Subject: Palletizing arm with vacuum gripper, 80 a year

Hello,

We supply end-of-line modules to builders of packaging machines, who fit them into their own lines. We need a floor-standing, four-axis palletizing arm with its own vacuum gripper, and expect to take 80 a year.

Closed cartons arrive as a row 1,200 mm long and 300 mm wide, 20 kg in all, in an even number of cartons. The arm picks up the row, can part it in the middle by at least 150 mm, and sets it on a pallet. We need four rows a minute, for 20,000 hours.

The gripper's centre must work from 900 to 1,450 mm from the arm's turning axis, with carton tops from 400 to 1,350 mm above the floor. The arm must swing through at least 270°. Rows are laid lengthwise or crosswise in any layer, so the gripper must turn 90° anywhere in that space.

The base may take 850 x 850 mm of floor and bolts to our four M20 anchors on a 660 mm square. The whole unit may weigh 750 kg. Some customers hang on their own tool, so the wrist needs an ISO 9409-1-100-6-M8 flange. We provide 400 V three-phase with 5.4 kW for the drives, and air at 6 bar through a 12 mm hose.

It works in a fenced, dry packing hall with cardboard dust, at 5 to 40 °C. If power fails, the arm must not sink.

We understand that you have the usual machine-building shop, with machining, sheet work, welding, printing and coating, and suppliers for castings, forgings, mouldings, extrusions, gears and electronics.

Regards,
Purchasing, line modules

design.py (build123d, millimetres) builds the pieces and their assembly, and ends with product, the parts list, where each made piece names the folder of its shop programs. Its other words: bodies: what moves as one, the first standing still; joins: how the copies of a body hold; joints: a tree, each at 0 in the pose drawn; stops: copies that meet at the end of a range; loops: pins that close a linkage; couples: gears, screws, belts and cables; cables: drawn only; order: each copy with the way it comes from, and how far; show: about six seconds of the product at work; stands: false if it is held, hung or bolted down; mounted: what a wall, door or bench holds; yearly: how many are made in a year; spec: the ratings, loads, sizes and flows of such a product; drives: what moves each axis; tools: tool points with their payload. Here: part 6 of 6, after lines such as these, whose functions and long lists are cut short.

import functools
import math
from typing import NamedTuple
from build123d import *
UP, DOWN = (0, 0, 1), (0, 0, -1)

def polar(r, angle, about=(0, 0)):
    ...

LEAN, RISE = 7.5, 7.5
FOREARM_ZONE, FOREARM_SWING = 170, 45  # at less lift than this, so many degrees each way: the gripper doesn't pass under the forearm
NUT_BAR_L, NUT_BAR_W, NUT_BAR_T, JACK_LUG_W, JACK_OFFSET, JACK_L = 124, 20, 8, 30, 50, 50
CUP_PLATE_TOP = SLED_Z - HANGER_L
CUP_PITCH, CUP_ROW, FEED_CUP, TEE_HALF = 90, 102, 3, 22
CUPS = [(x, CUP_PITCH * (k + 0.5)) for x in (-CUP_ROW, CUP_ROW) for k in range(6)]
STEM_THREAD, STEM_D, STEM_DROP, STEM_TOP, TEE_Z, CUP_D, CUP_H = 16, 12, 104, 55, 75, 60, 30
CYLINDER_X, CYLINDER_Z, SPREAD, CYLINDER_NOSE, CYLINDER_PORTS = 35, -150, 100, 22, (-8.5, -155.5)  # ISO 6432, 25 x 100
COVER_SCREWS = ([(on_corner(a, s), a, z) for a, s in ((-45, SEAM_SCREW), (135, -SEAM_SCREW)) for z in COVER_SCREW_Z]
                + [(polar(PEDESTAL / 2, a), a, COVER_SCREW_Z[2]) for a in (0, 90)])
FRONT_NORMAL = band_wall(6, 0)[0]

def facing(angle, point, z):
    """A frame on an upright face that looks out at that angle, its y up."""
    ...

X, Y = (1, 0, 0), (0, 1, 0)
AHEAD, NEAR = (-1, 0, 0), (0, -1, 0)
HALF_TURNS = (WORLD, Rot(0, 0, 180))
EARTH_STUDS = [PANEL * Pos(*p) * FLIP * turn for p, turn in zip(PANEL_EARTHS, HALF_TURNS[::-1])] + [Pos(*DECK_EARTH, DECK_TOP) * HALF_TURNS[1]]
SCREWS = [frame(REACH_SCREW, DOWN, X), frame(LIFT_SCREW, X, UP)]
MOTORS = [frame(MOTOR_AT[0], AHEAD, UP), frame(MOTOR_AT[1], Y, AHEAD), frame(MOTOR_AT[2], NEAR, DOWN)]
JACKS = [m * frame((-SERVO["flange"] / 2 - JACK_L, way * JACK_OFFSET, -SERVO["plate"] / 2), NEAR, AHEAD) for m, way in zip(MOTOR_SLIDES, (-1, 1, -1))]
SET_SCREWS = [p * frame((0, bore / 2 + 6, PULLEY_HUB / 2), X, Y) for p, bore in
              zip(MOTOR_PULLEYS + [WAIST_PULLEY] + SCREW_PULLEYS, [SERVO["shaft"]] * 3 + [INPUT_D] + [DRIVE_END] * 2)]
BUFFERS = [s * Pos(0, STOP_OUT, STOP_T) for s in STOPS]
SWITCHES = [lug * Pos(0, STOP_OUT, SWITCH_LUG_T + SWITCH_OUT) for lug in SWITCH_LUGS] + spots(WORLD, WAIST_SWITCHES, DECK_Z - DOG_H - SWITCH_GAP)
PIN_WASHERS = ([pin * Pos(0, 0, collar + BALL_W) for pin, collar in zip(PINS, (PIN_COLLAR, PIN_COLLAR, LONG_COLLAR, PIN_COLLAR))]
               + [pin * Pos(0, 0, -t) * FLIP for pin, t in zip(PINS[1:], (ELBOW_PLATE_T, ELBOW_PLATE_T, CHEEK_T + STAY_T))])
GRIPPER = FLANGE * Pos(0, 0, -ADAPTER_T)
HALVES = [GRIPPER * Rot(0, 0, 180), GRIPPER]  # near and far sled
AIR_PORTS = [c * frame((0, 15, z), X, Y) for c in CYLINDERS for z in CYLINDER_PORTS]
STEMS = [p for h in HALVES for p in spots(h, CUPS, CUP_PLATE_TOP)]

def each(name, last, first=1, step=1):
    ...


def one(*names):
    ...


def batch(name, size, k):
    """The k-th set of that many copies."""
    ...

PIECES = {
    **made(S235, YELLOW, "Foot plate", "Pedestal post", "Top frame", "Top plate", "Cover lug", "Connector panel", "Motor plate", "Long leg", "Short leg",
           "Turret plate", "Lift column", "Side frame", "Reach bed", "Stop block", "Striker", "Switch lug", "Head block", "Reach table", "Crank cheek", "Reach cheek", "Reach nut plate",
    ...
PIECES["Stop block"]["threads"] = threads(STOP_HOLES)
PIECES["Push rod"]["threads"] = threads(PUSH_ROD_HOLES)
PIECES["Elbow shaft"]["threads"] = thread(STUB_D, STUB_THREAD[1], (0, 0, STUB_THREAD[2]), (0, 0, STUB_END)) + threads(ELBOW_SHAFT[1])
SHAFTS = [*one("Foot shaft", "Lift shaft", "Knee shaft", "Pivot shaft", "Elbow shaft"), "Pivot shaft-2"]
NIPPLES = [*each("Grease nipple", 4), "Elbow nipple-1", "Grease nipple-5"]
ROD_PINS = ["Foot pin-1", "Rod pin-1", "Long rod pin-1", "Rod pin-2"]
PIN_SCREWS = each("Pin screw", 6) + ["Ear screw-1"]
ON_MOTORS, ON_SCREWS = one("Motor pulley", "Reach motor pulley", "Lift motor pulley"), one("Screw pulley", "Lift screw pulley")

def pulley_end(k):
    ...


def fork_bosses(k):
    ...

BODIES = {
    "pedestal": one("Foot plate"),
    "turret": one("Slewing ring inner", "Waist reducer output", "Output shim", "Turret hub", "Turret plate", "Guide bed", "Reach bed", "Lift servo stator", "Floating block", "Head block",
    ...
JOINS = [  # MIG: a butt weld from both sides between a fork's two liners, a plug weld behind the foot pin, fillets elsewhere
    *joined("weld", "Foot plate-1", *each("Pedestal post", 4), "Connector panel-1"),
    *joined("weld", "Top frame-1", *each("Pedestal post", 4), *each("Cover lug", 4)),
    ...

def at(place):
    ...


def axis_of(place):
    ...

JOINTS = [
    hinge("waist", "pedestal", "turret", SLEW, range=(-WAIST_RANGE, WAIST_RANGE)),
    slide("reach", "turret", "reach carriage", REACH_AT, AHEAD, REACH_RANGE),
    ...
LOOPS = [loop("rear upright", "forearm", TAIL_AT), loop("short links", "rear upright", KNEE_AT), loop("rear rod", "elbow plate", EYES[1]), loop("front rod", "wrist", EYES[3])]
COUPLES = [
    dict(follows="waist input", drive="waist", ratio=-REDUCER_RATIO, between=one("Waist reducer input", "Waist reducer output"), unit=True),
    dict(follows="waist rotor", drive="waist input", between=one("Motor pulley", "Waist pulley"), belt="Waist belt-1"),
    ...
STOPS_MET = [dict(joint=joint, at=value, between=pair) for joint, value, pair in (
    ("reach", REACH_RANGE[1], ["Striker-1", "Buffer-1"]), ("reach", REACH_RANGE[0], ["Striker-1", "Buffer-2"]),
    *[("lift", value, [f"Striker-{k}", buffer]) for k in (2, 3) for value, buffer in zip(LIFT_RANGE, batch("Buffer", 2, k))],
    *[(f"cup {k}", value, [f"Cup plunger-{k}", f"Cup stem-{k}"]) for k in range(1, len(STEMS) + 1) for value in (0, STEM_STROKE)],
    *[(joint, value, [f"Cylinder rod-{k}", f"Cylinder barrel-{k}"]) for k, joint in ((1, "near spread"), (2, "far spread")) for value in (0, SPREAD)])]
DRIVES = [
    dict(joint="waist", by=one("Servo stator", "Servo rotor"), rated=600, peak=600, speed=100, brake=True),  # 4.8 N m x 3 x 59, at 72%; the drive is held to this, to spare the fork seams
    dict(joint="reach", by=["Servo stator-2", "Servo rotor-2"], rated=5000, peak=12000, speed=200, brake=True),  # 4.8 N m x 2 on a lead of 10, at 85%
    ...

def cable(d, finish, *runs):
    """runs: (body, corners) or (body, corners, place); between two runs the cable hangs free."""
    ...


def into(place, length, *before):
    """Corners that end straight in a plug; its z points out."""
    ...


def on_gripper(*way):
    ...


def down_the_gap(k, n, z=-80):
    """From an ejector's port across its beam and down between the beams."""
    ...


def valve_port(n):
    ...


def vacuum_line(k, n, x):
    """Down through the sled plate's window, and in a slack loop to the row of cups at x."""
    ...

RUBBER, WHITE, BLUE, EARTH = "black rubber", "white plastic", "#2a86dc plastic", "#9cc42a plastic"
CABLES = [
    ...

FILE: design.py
    cable(8, BLUE, ("gripper", into(valve_port(5), 120, *down_the_gap(1, 2, -90), *on_gripper((70, 262, -92), (121, 150, -100))))),
    *[cable(6, BLUE, ("gripper", into(fitting * Pos(0, 0, 14), rise, *into(valve_port(n), out)[::-1], *on_gripper(*way)))) for n, (fitting, out, rise, way) in enumerate(zip(
        AIR_PORTS, (34, 64, 49, 79), (36, 36, 26, 39), ([(60, -20, -85)], [(85, 67, -85)], [(70, -5, -95), (-35, -30, -95)], [(70, 25, -82), (-20, -10, -82), (-20, -200, -82)])))],
    *[vacuum_line(k, n, x) for k in (0, 1) for n, x in enumerate((-CUP_ROW, CUP_ROW))],
    # five short tubes between the six fittings of a row, drawn as one
    *[cable(10, WHITE, (body, [(x, CUPS[0][1] - 10, CUP_PLATE_TOP + TEE_Z), (x, CUPS[-1][1] + 10, CUP_PLATE_TOP + TEE_Z)], half))
      for body, half in zip(("near sled", "far sled"), HALVES) for x in (-CUP_ROW, CUP_ROW)],
]


# ---------------------------------------------------------------- order of assembly
def put(copies, way=None, travel=0):
    step = {"put": [copies] if isinstance(copies, str) else copies}
    return step | {"from": tuple(way), "travel": travel} if way else step


def lead(copies, *moves):
    """Brought in along straight moves (way, length), given from its place outward."""
    return {"put": [copies] if isinstance(copies, str) else copies, "path": [tuple(Vector(way) * length) for way, length in moves]}


def group(name, *steps):
    return {"group": name, "steps": list(steps)}


def laid(copies, how):
    return {"put": copies, "in_place": how}


def back(way):
    return tuple(-Vector(way))


def in_plane(angle):
    x, z = polar(1, angle)
    return x, 0, z


UPRIGHT_WAY, UPRIGHT_FRONT, FOREARM_WAY = in_plane(90 + LEAN), in_plane(180 + LEAN), in_plane(180 - RISE)
ACROSS = (NEAR, Y)


def from_both_sides(name, k, travel):
    return [put(copy, way, travel) for copy, way in zip(batch(name, 2, k), ACROSS)]


def bearings_into(k):
    near_cup, far_cup = from_both_sides("Taper cup", k, 40)
    return [far_cup, put(f"Spacer tube-{k}", NEAR, 110), near_cup, *from_both_sides("Taper cone", k, 40),
            *from_both_sides("Pivot seal", k, 20), *from_both_sides("Seal ring", k, 25)]


def pinned(k):
    return [put(SHAFTS[k - 1], NEAR, 400), put(f"End washer-{k}", Y, 30), put(f"End screw-{k}", Y, 40), put(NIPPLES[k - 1], NEAR, 20)]


def upright_steps(name, k, hubs):
    sides, faces, bosses = each(f"{name} upright side", 2), each(f"{name} upright face", 2), fork_bosses(k)
    ways = (back(UPRIGHT_FRONT), UPRIGHT_FRONT)
    return group(f"{name.lower()} upright", put(faces[0]), *[put(liner, ways[1], 150) for liner in batch("Fork liner", 2, k)], put(faces[1], ways[1], 150),
                 *[put(s, way, 60) for s, way in zip(sides, ACROSS)],
                 put([f"Pivot hub-{n}" for n in hubs], NEAR, 180), *[put(boss, way, 40) for boss, way in zip(bosses, ACROSS)], *[step for n in hubs for step in bearings_into(n)])


def motor_steps(name, k, parts, *retained):
    """A motor takes its pulley on the bench."""
    way = axis_of(MOTORS[k - 1])
    return group(name, put(parts), put(ON_MOTORS[k - 1], way, 60), put(f"Pulley set screw-{k}", axis_of(SET_SCREWS[k - 1]), 20), *[put(copy, way, 30) for copy in retained])


def motor_bolts(k, *moves):
    way = axis_of(MOTORS[k - 1])
    return [put(batch("Nut bar", 2, k), way, 10), lead(batch("Motor screw", 4, k), *(moves or [(back(way), 32)])), put(f"Jack screw-{k}", axis_of(JACKS[k - 1]), JACK_L)]


def fixed_end(k, retained, travel=80):
    out = back(axis_of(SCREWS[k - 1]))
    bearing = [[f"Thrust bearing outer-{n}", f"Thrust bearing inner-{n}"] for n in (2 * k - 1, 2 * k)]
    return [group(f"fixed end {k}", put(f"Fixed block-{k}"), *[put(pair, out, 40) for pair in bearing], put(f"Bearing cap-{k}", out, 20), put(batch("Cap screw", 4, k), out, 25)),
            put(f"@fixed end {k}", out, 120), put(f"Screw sleeve-{k}", out, travel), put(f"Screw lock nut-{k}", out, travel), put(ON_SCREWS[k - 1], out, 60),
            put(f"Pulley set screw-{4 + k}", axis_of(SET_SCREWS[3 + k]), 20), *[put(copy, out, 30) for copy in retained]]


def floating_end(k):
    out = axis_of(SCREWS[k - 1])
    return [put([f"Floating bearing outer-{k}", f"Floating bearing inner-{k}"], out, 25), laid([f"Circlip-{k}"], "opened"), lead(one("Floating block", "Head block")[k - 1], (out, 30), (NEAR, 5), (out, 150))]


def pin_end(n):
    """A washer and its screw: 1 to 4 hold the rods' eyes, 5 to 7 hold pins 2 to 4 in their plates."""
    return [put(f"Pin washer-{n}", axis_of(PIN_WASHERS[n - 1]), 10), put(PIN_SCREWS[n - 1], axis_of(PIN_WASHERS[n - 1]), 30)]


def rod_steps(name, k, way):
    ends = [[f"{name} rod end-{n}", f"Rod end ball-{2 * k - 2 + n}"] for n in (1, 2)]
    top = 1 + k
    return group(f"{name.lower()} rod", put(f"{name} rod-1"),
                 *[step for n, out in ((1, back(way)), (2, way)) for step in (
                     group(f"{name.lower()} eye {n}", put(ends[n - 1]), put(f"Rod nut-{2 * k - 2 + n}", back(out), 45)), put(f"@{name.lower()} eye {n}", out, 40))],
                 put(ROD_PINS[top - 1], NEAR, 40), *pin_end(top))


def sled_steps(k):
    return [put(f"Sled plate-{k}"), put(batch("Hanger", 4, k), DOWN, 20), put(batch("Hanger top screw", 4, k), UP, 30)]


def cup_steps(k):
    return group(f"cup plate {k}", put(f"Cup plate-{k}"), put(batch("Cup stem", 12, k) + batch("Cup plunger", 12, k) + batch("Suction cup", 12, k), DOWN, 70), put(batch("Stem nut", 12, k), UP, 60),
                 put(batch("Stem tee", 10, k) + batch("Feed cross", 2, k), UP, 15),
                 put(batch("Tube plug", 4, k)[::2], back(ACROSS[k - 1]), 15), put(batch("Tube plug", 4, k)[1::2], ACROSS[k - 1], 15))


def earth_steps(*numbers):
    return [put([f"Earth {name}-{k}" for k in numbers], axis_of(EARTH_STUDS[numbers[0] - 1]), 15) for name in ("washer", "terminal", "screw")]


def belts_on(*copies):
    """To change a slide's belts, the arm is run out and down until its weight holds both carriages on their buffers.
    The waist's belt is passed over the cables' ends, with the connectors' inserts unscrewed."""
    return laid(list(copies), "wound")  # endless: hooked over the motor's pulley, slid on to the plain one with the motor run in, and tensioned by the jack screw


def shell_steps(name, k):
    way = ACROSS[k - 1]
    return [put(f"Shell peg-{k}", way, 25), group(f"{name.lower()} shell", put(f"{name} shell-1"), put(f"Shell lug-{k}", back(way), 260)), put(f"@{name.lower()} shell", way, 400)]


def shell_screws(hand):
    first = 1 if hand > 0 else 5
    return [put(each(name, k + 1, k), way, 25) for k, way in ((first, UP), (first + 2, (FRONT_NORMAL.X, 0, FRONT_NORMAL.Y))) for name in ("Shell washer", "Shell screw")]


def cover_screws():
    ways = [axis_of(half * facing(a, p, z)) for half in HALF_TURNS for p, a, z in COVER_SCREWS]
    return [put([f"Cover screw-{k + 1}" for k, w in enumerate(ways) if (Vector(w) - Vector(*polar(1, a))).length < 0.01], (*polar(1, a), 0), 15) for a in (-45, 0, 90, 135, 180, 270)]


ORDER = [
    group("pedestal top", put("Top plate-1"), put("Top frame-1", DOWN, 20), put(each("Cover lug", 4), DOWN, 20), put(each("Long leg", 2), DOWN, 60),
          put("Motor plate-1", DOWN, 20), put("Jack lug-1", X, 20), put("Stop socket-1", DOWN, 20)),
    put("Foot plate-1"), put(each("Pedestal post", 4), UP, 20), put("Connector panel-1", UP, 720), put("Riser arm-1", NEAR, 20), put("@pedestal top", UP, 130),
    put(each("Base connector", 2), Y, 120), put(each("Connector screw", 8), Y, 15), put("Air union-1", Y, 30), put("Union nut-1", NEAR, 25),
    *earth_steps(1, 2), group("stop pin", put("Stop pin-1"), put("Stop bush-1", UP, 30)), put("@stop pin", UP, 100), put("Stop pin screw-1", DOWN, 25),
    put("Cable grommet-2", NEAR, 40), put("Riser cap-1", NEAR, 40), put(each("Riser screw", 2), NEAR, 55),  # tightened once the cables are laid
    put(each("Limit switch", 6, 5), UP, 35), put(each("Switch nut", 10, 9), UP, 30),
    put(one("Slewing ring outer", "Slewing ring inner"), UP, 60),
    group("waist reducer", put(one("Waist reducer case", "Waist reducer output", "Waist reducer input")), put("Waist pulley-1", DOWN, 60), put("Pulley set screw-4", axis_of(SET_SCREWS[3]), 20)),
    lead("@waist reducer", (DOWN, 145), (X, 520)), put(each("Reducer screw", 8), DOWN, 40),
    motor_steps("waist motor", 1, one("Servo stator", "Servo rotor")), lead("@waist motor", (DOWN, 70), (AHEAD, 300)), *motor_bolts(1), belts_on("Waist belt-1"),
    group("turret hub", put("Turret hub-1"), put(each("Turret dowel", 2), UP, 20)),  # pressed on the bench, with the anvil under the hub's rim
    put("Output shim-1", UP, 70), put("@turret hub", UP, 30), put(each("Inner ring screw", 16), UP, 45), put(each("Output screw", 8), UP, 50),
    put(each("Outer ring screw", 16), UP, 60),  # the ring is clamped last, where the hub has put it

    group("near column", put("Guide column-1"), put("Side frame-1", AHEAD, 20), put(each("Stop block", 4, 3) + each("Switch lug", 4, 3), NEAR, 20)),
    group("far column", put("Lift column-1"), put("Side frame-2", AHEAD, 20), put(each("Stop block", 6, 5), Y, 20)),
    group("near bed", put("Guide bed-1"), put(each("Stop block", 2) + each("Switch lug", 2), NEAR, 20)),
    group("far bed", put("Reach bed-1"), put(each("Motor plate", 3, 2), Y, 20), put(each("Short leg", 2), Y, 160), put("Jack lug-2", X, 20), put("Monitor lug-1", AHEAD, 20)),
    group("turret frame", put("Turret plate-1"), put("Waist dog-1", DOWN, 20), put(each("Frame dowel", 6), UP, 20),
          put("@near column", UP, 20), put("@far column", UP, 20),  # each is turned on its dowel until a straightedge lies on both rail seats
          put(each("Column foot screw", 8), DOWN, 40), put(each("Toe screw", 6), DOWN, 40),
          put("@near bed", UP, 20), put("@far bed", UP, 20), put(each("Bed foot screw", 12), DOWN, 40)),
    put("@turret frame", UP, 60), put(each("Turret screw", 6), UP, 40), put("Cable grommet-1", UP, 25), put(each("Lifting eye", 2) + each("Front eye", 2), UP, 30),
    *[put(f"Buffer-{k}", axis_of(BUFFERS[k - 1]), 14) for k in range(1, 7)],
    *[step for k, way in enumerate(map(axis_of, SWITCHES[:4]), 1) for step in (
        group(f"switch {k}", put(f"Limit switch-{k}"), put(f"Switch nut-{k}", back(way), 35)), put(f"@switch {k}", back(way), 25), put(f"Switch nut-{k + 4}", way, 18))],
    put(each("Belt monitor", 2), NEAR, 40), put(each("Monitor nut", 2), NEAR, 18), *earth_steps(3), put("Loom clamp-1", NEAR, 20), put(each("Clamp screw", 2), NEAR, 55),
    put(each("Belt monitor", 4, 3), UP, 20), put(each("Monitor nut", 4, 3), UP, 45), put("Lead clip-1", NEAR, 10), put("Clip screw-1", NEAR, 15),
    group("junction box", put("Junction box-1"), put(each("Lead gland", 8), NEAR, 15), put("Trunk gland-1", X, 15), put("Arm gland-1", AHEAD, 15),
          put(each("Standoff", 4), UP, 60), put("Junction board-1", UP, 50), put(each("Board screw", 4), UP, 45)),
    lead("@junction box", (UP, 5), (NEAR, 150)), lead(each("Box screw", 4), (UP, 11), (NEAR, 150)), lead("Box lid-1", (UP, 5), (NEAR, 150)), put(each("Lid screw", 4), UP, 20),
    put(each("Reach rail", 2), UP, 40), put(each("Rail screw", 12), UP, 40), put(each("Rail cap", 12), UP, 10),
    put(each("Reach block", 3, 1, 2), X, 500), put(each("Reach block", 4, 2, 2), X, 360),
    put(each("Lift rail", 2), X, 40), put(each("Rail screw", 30, 13), X, 40), put(each("Rail cap", 30, 13), X, 10),
    put(each("Lift block", 3, 1, 2), UP, 680), put(each("Lift block", 4, 2, 2), UP, 570),

    group("reach carriage", put("Reach table-1"), put(one("Crank cheek", "Reach cheek"), UP, 20), put("Reach nut plate-1", DOWN, 20), put(one("Long gusset", "Short gusset"), AHEAD, 50),
          put("Striker-1", NEAR, 20), put("Foot pin-1", NEAR, 25), put("Pivot shim-1", NEAR, 10)),
    put("@reach carriage", UP, 250) | {"aside": {"Reach block-3": (-40, 0, 0)}}, put(each("Block screw", 16), UP, 35),
    put(one("Reach screw", "Reach nut"), X, 700), put(each("Nut screw", 6), X, 35), *fixed_end(1, pulley_end(4)), *floating_end(1), put(each("Bed bolt", 6), Y, 45), put("Bed dowel-1", Y, 45),
    motor_steps("reach motor", 2, ["Servo stator-2", "Servo rotor-2"], *pulley_end(3)), lead("@reach motor", (X, 72), (Y, 200)), *motor_bolts(2), belts_on(*each("Reach belt", 2)),
    motor_steps("lift motor", 3, one("Lift servo stator", "Lift servo rotor"), *pulley_end(1)), lead("@lift motor", (UP, 6), (Y, 20), (UP, 74), (Y, 200)),
    *motor_bolts(3, (UP, 170), (Y, 8), (UP, 600)),

    upright_steps("Rear", 2, [2, 3]),
    *[group(f"short link {k}", put(f"Short link-{k}"), put([f"Link bearing outer-{k}", f"Link bearing inner-{k}"], back(way), 20)) for k, way in zip((1, 2), ACROSS)],
    group("lift unit", put("Lift back-1"), put(one("Head cheek", "Lift cheek"), AHEAD, 20), put("Lift nut plate-1", AHEAD, 130), put("Striker-2", NEAR, 20), put("Striker-3", Y, 20),
          put("Pivot shim-2", NEAR, 10), put("@rear upright", UPRIGHT_WAY, 250), *pinned(2), put("@short link 1", NEAR, 40), put("@short link 2", Y, 40), put("Link spacer-1", Y, 25), *pinned(3),
          put(one("Lift screw", "Lift nut"), UP, 300), put(batch("Nut screw", 6, 2), UP, 35), *fixed_end(2, pulley_end(2)), *floating_end(2)),
    put("@lift unit", X, 450) | {"aside": {copy: (0, 0, 65) for copy in each("Lift block", 4, 3)}}, put(batch("Block screw", 16, 2), X, 35), put(each("Column bolt", 6), Y, 75),
    put("Column dowel-1", Y, 65), belts_on(*each("Lift belt", 2)),
    upright_steps("Front", 1, [1]), put("@front upright", UPRIGHT_WAY, 200), *pinned(1),

    group("forearm", put("Forearm side-2"), put("Forearm back-1", NEAR, 20), put("Forearm belly-1", NEAR, 100), put("Forearm side-1", NEAR, 20), put(each("Pivot hub", 6, 4), NEAR, 130),
          *bearings_into(4), *bearings_into(5), *bearings_into(6)),
    put("@forearm", UPRIGHT_WAY, 200), *pinned(4), *pinned(5),
    group("wrist", put("Wrist base-1"), put(each("Wrist cheek", 2), UP, 20), *[put(boss, way, 30) for boss, way in zip(fork_bosses(3), ACROSS)], *from_both_sides("Ear boss", 1, 30),
          put(one("Wrist gearhead case", "Wrist gearhead output", "Wrist gearhead input"), UP, 40), lead(each("Gearhead screw", 8), (UP, 75), (AHEAD, 200)),
          put(one("Wrist servo stator", "Wrist servo rotor"), UP, 40), put(each("Wrist motor screw", 4), UP, 20),
          put("Tool flange-1", DOWN, 20), put(each("Flange screw", 8), DOWN, 35), put("Flange dowel-1", DOWN, 15)),
    put("@wrist", AHEAD, 150), *pinned(6),
    put("Rod pin-2", NEAR, 25), put("Hose stay-1", UP, 60), *pin_end(7), put("Cable grip-2", UP, 20), put(each("Grip screw", 2), UP, 40),
    rod_steps("Rear", 1, UPRIGHT_WAY), put("@rear rod", NEAR, 30), *pin_end(1),
    rod_steps("Front", 2, FOREARM_WAY), put("@front rod", NEAR, 30), *pin_end(4),
    group("elbow plate", put("Elbow plate-1"), put("Elbow hub-1", Y, 30), put(one("Elbow bearing outer", "Elbow bearing inner"), Y, 30), put("Stub spacer-1", NEAR, 80),
          put(["Elbow bearing outer-2", "Elbow bearing inner-2"], NEAR, 25), put("Elbow retainer-1", NEAR, 10), put(each("Retainer screw", 6), NEAR, 20)),
    put("@elbow plate", NEAR, 120), put("Elbow lock nut-1", NEAR, 20), *pin_end(5), *pin_end(6), laid(each("Cable tie", 7), "tied"),

    put("Centring ring-1", DOWN, 20), put("Adapter plate-1", DOWN, 20), put(each("Adapter screw", 6), DOWN, 30),
    group("gripper", put("Middle plate-1"), *[put([f"Cylinder barrel-{k}", f"Cylinder rod-{k}"], back(ACROSS[k - 1]), 60) for k in (1, 2)],
          *from_both_sides("Cylinder nut", 1, 40), put(each("Push-in fitting", 4), UP, 10), put(each("Cylinder switch", 4), UP, 20), laid(each("Switch band", 4), "tied"),
          put("Spread valve-1", Y, 20), put(each("Valve screw", 2), Y, 40), put(each("Angle bracket", 2), NEAR, 20), put(each("Angle screw", 2), NEAR, 15),
          put(each("Guide rod", 2), NEAR, 800),
          *[put(batch("Bush block", 4, k) + batch("Ball bush", 4, k), ACROSS[k - 1], 520) for k in (1, 2)],
          put("Piston nut-1", NEAR, 30), put("Piston nut-3", Y, 30), put("Push rod-1", Y, 30),
          *[step for k in (1, 2) for step in (group(f"sled {k}", *sled_steps(k)), put(f"@sled {k}", DOWN, 30), put(batch("Bush screw", 16, k), DOWN, 25),
                                              put(f"Push bracket-{k}", ACROSS[k - 1], 40), put(batch("Bracket screw", 2, k), UP, 15))],
          put("Piston nut-2", NEAR, 20), put("Push rod screw-1", Y, 25),
          *[step for k in (1, 2) for step in (cup_steps(k), put(f"@cup plate {k}", DOWN, 100), put(batch("Hanger foot screw", 4, k), DOWN, 25))],
          *[group(f"slot bar {k}", put(f"Slot bar-{k}"), put(f"Bar dowel-{k}", UP, 10)) for k in (1, 2)],
          put(each("Gripper beam", 2), UP, 20), put(each("Slot nut", 2), NEAR, 320), put("@slot bar 1", Y, 760), put("@slot bar 2", Y, 760),
          put(each("Slot bar", 4, 3) + each("Slot nut", 10, 3), Y, 760), put(each("Angle screw", 4, 3), DOWN, 15),
          put(each("Bar washer", 8), UP, 5), put(each("Bar screw", 8), UP, 15),  # with an adapter plate laid on the dowels as the gauge
          lead("Distributor-1", (DOWN, 5), (AHEAD, 150)), put(each("Slot screw", 16, 15), DOWN, 25),
          *[step for k, way in zip((1, 2), ACROSS) for step in (put(batch("Rod collar", 2, k), way, 30), put(f"End plate-{k}", way, 20), put(batch("Beam screw", 6, k), way, 40), put(batch("Collar screw", 8, k), way, 35))],
          put([*each("Ejector", 2), "Cable grip-1"], UP, 20), put(each("Slot screw", 14, 9), UP, 25), put(one("Hose coupling", "Port plug"), UP, 25)),
    put("@gripper", DOWN, 100), put(each("Slot screw", 8), UP, 25),

    put("Rear cover-1", (*polar(1, 45), 0), 700), put("Front cover-1", (*polar(1, 225), 0), 700), *cover_screws(),
    *shell_steps("Near", 1), *shell_screws(1), *shell_steps("Far", 2), *shell_screws(-1),
    *[lead(batch(name, 2, k), (UP, 35), (way, 150)) for name in ("Anchor washer", "Anchor bolt") for k, way in ((1, AHEAD), (2, X))],
]

product = {
    "name": "Pantograph palletizer with vacuum gripper",
    "yearly": 80,
    "pieces": PIECES,
    "bodies": BODIES,
    "joins": JOINS,
    "joints": JOINTS,
    "loops": LOOPS,
    "couples": COUPLES,
    "stops": STOPS_MET,
    "drives": DRIVES,
    # The tool point lies amid the lips of the 24 cups. Both cup plates carry the packs; the near one is reckoned with the whole load.
    "tools": [{"on": "Cup plate-1", "at": at(GRIPPER * Pos(0, 0, CUP_PLATE_TOP - STEM_DROP - CUP_H)), "payload_kg": 20}],  # of packs, on top of the gripper's own weight
    "cables": CABLES,
    "order": ORDER,
    "stands": False,
    "mounted": ["Foot plate-1", *each("Anchor bolt", 4)],
    "show": [
        {"move": {"reach": 20, "lift": 250, "near spread": SPREAD, "far spread": SPREAD}, "seconds": 1.6},
        {"move": {"lift": FOREARM_ZONE, "near spread": 0, "far spread": 0}, "seconds": 0.7},
        {"move": {"waist": 90, "reach": 70, "wrist": -90}, "seconds": 2.0},
        {"move": {"lift": 280}, "seconds": 0.9},
        {"move": {"waist": 0, "reach": 20, "lift": FOREARM_ZONE, "wrist": 0}, "seconds": 2.0},
        {"move": {"reach": 0, "lift": 0}, "seconds": 1.2},
    ],
    "spec": {
        "grams": 580000,
        "volts": 400, "watts": 5400,
        "mates": [["Tool flange-1", "PCD 100"]],
        "flows": [{"of": "air", "bar": 0.6, "in": at(STEMS[1] * Pos(0, 0, -STEM_DROP - CUP_H / 2)), "out": at(STEMS[1] * Pos(0, 15, TEE_Z)), "bore": 4}],
    },
}
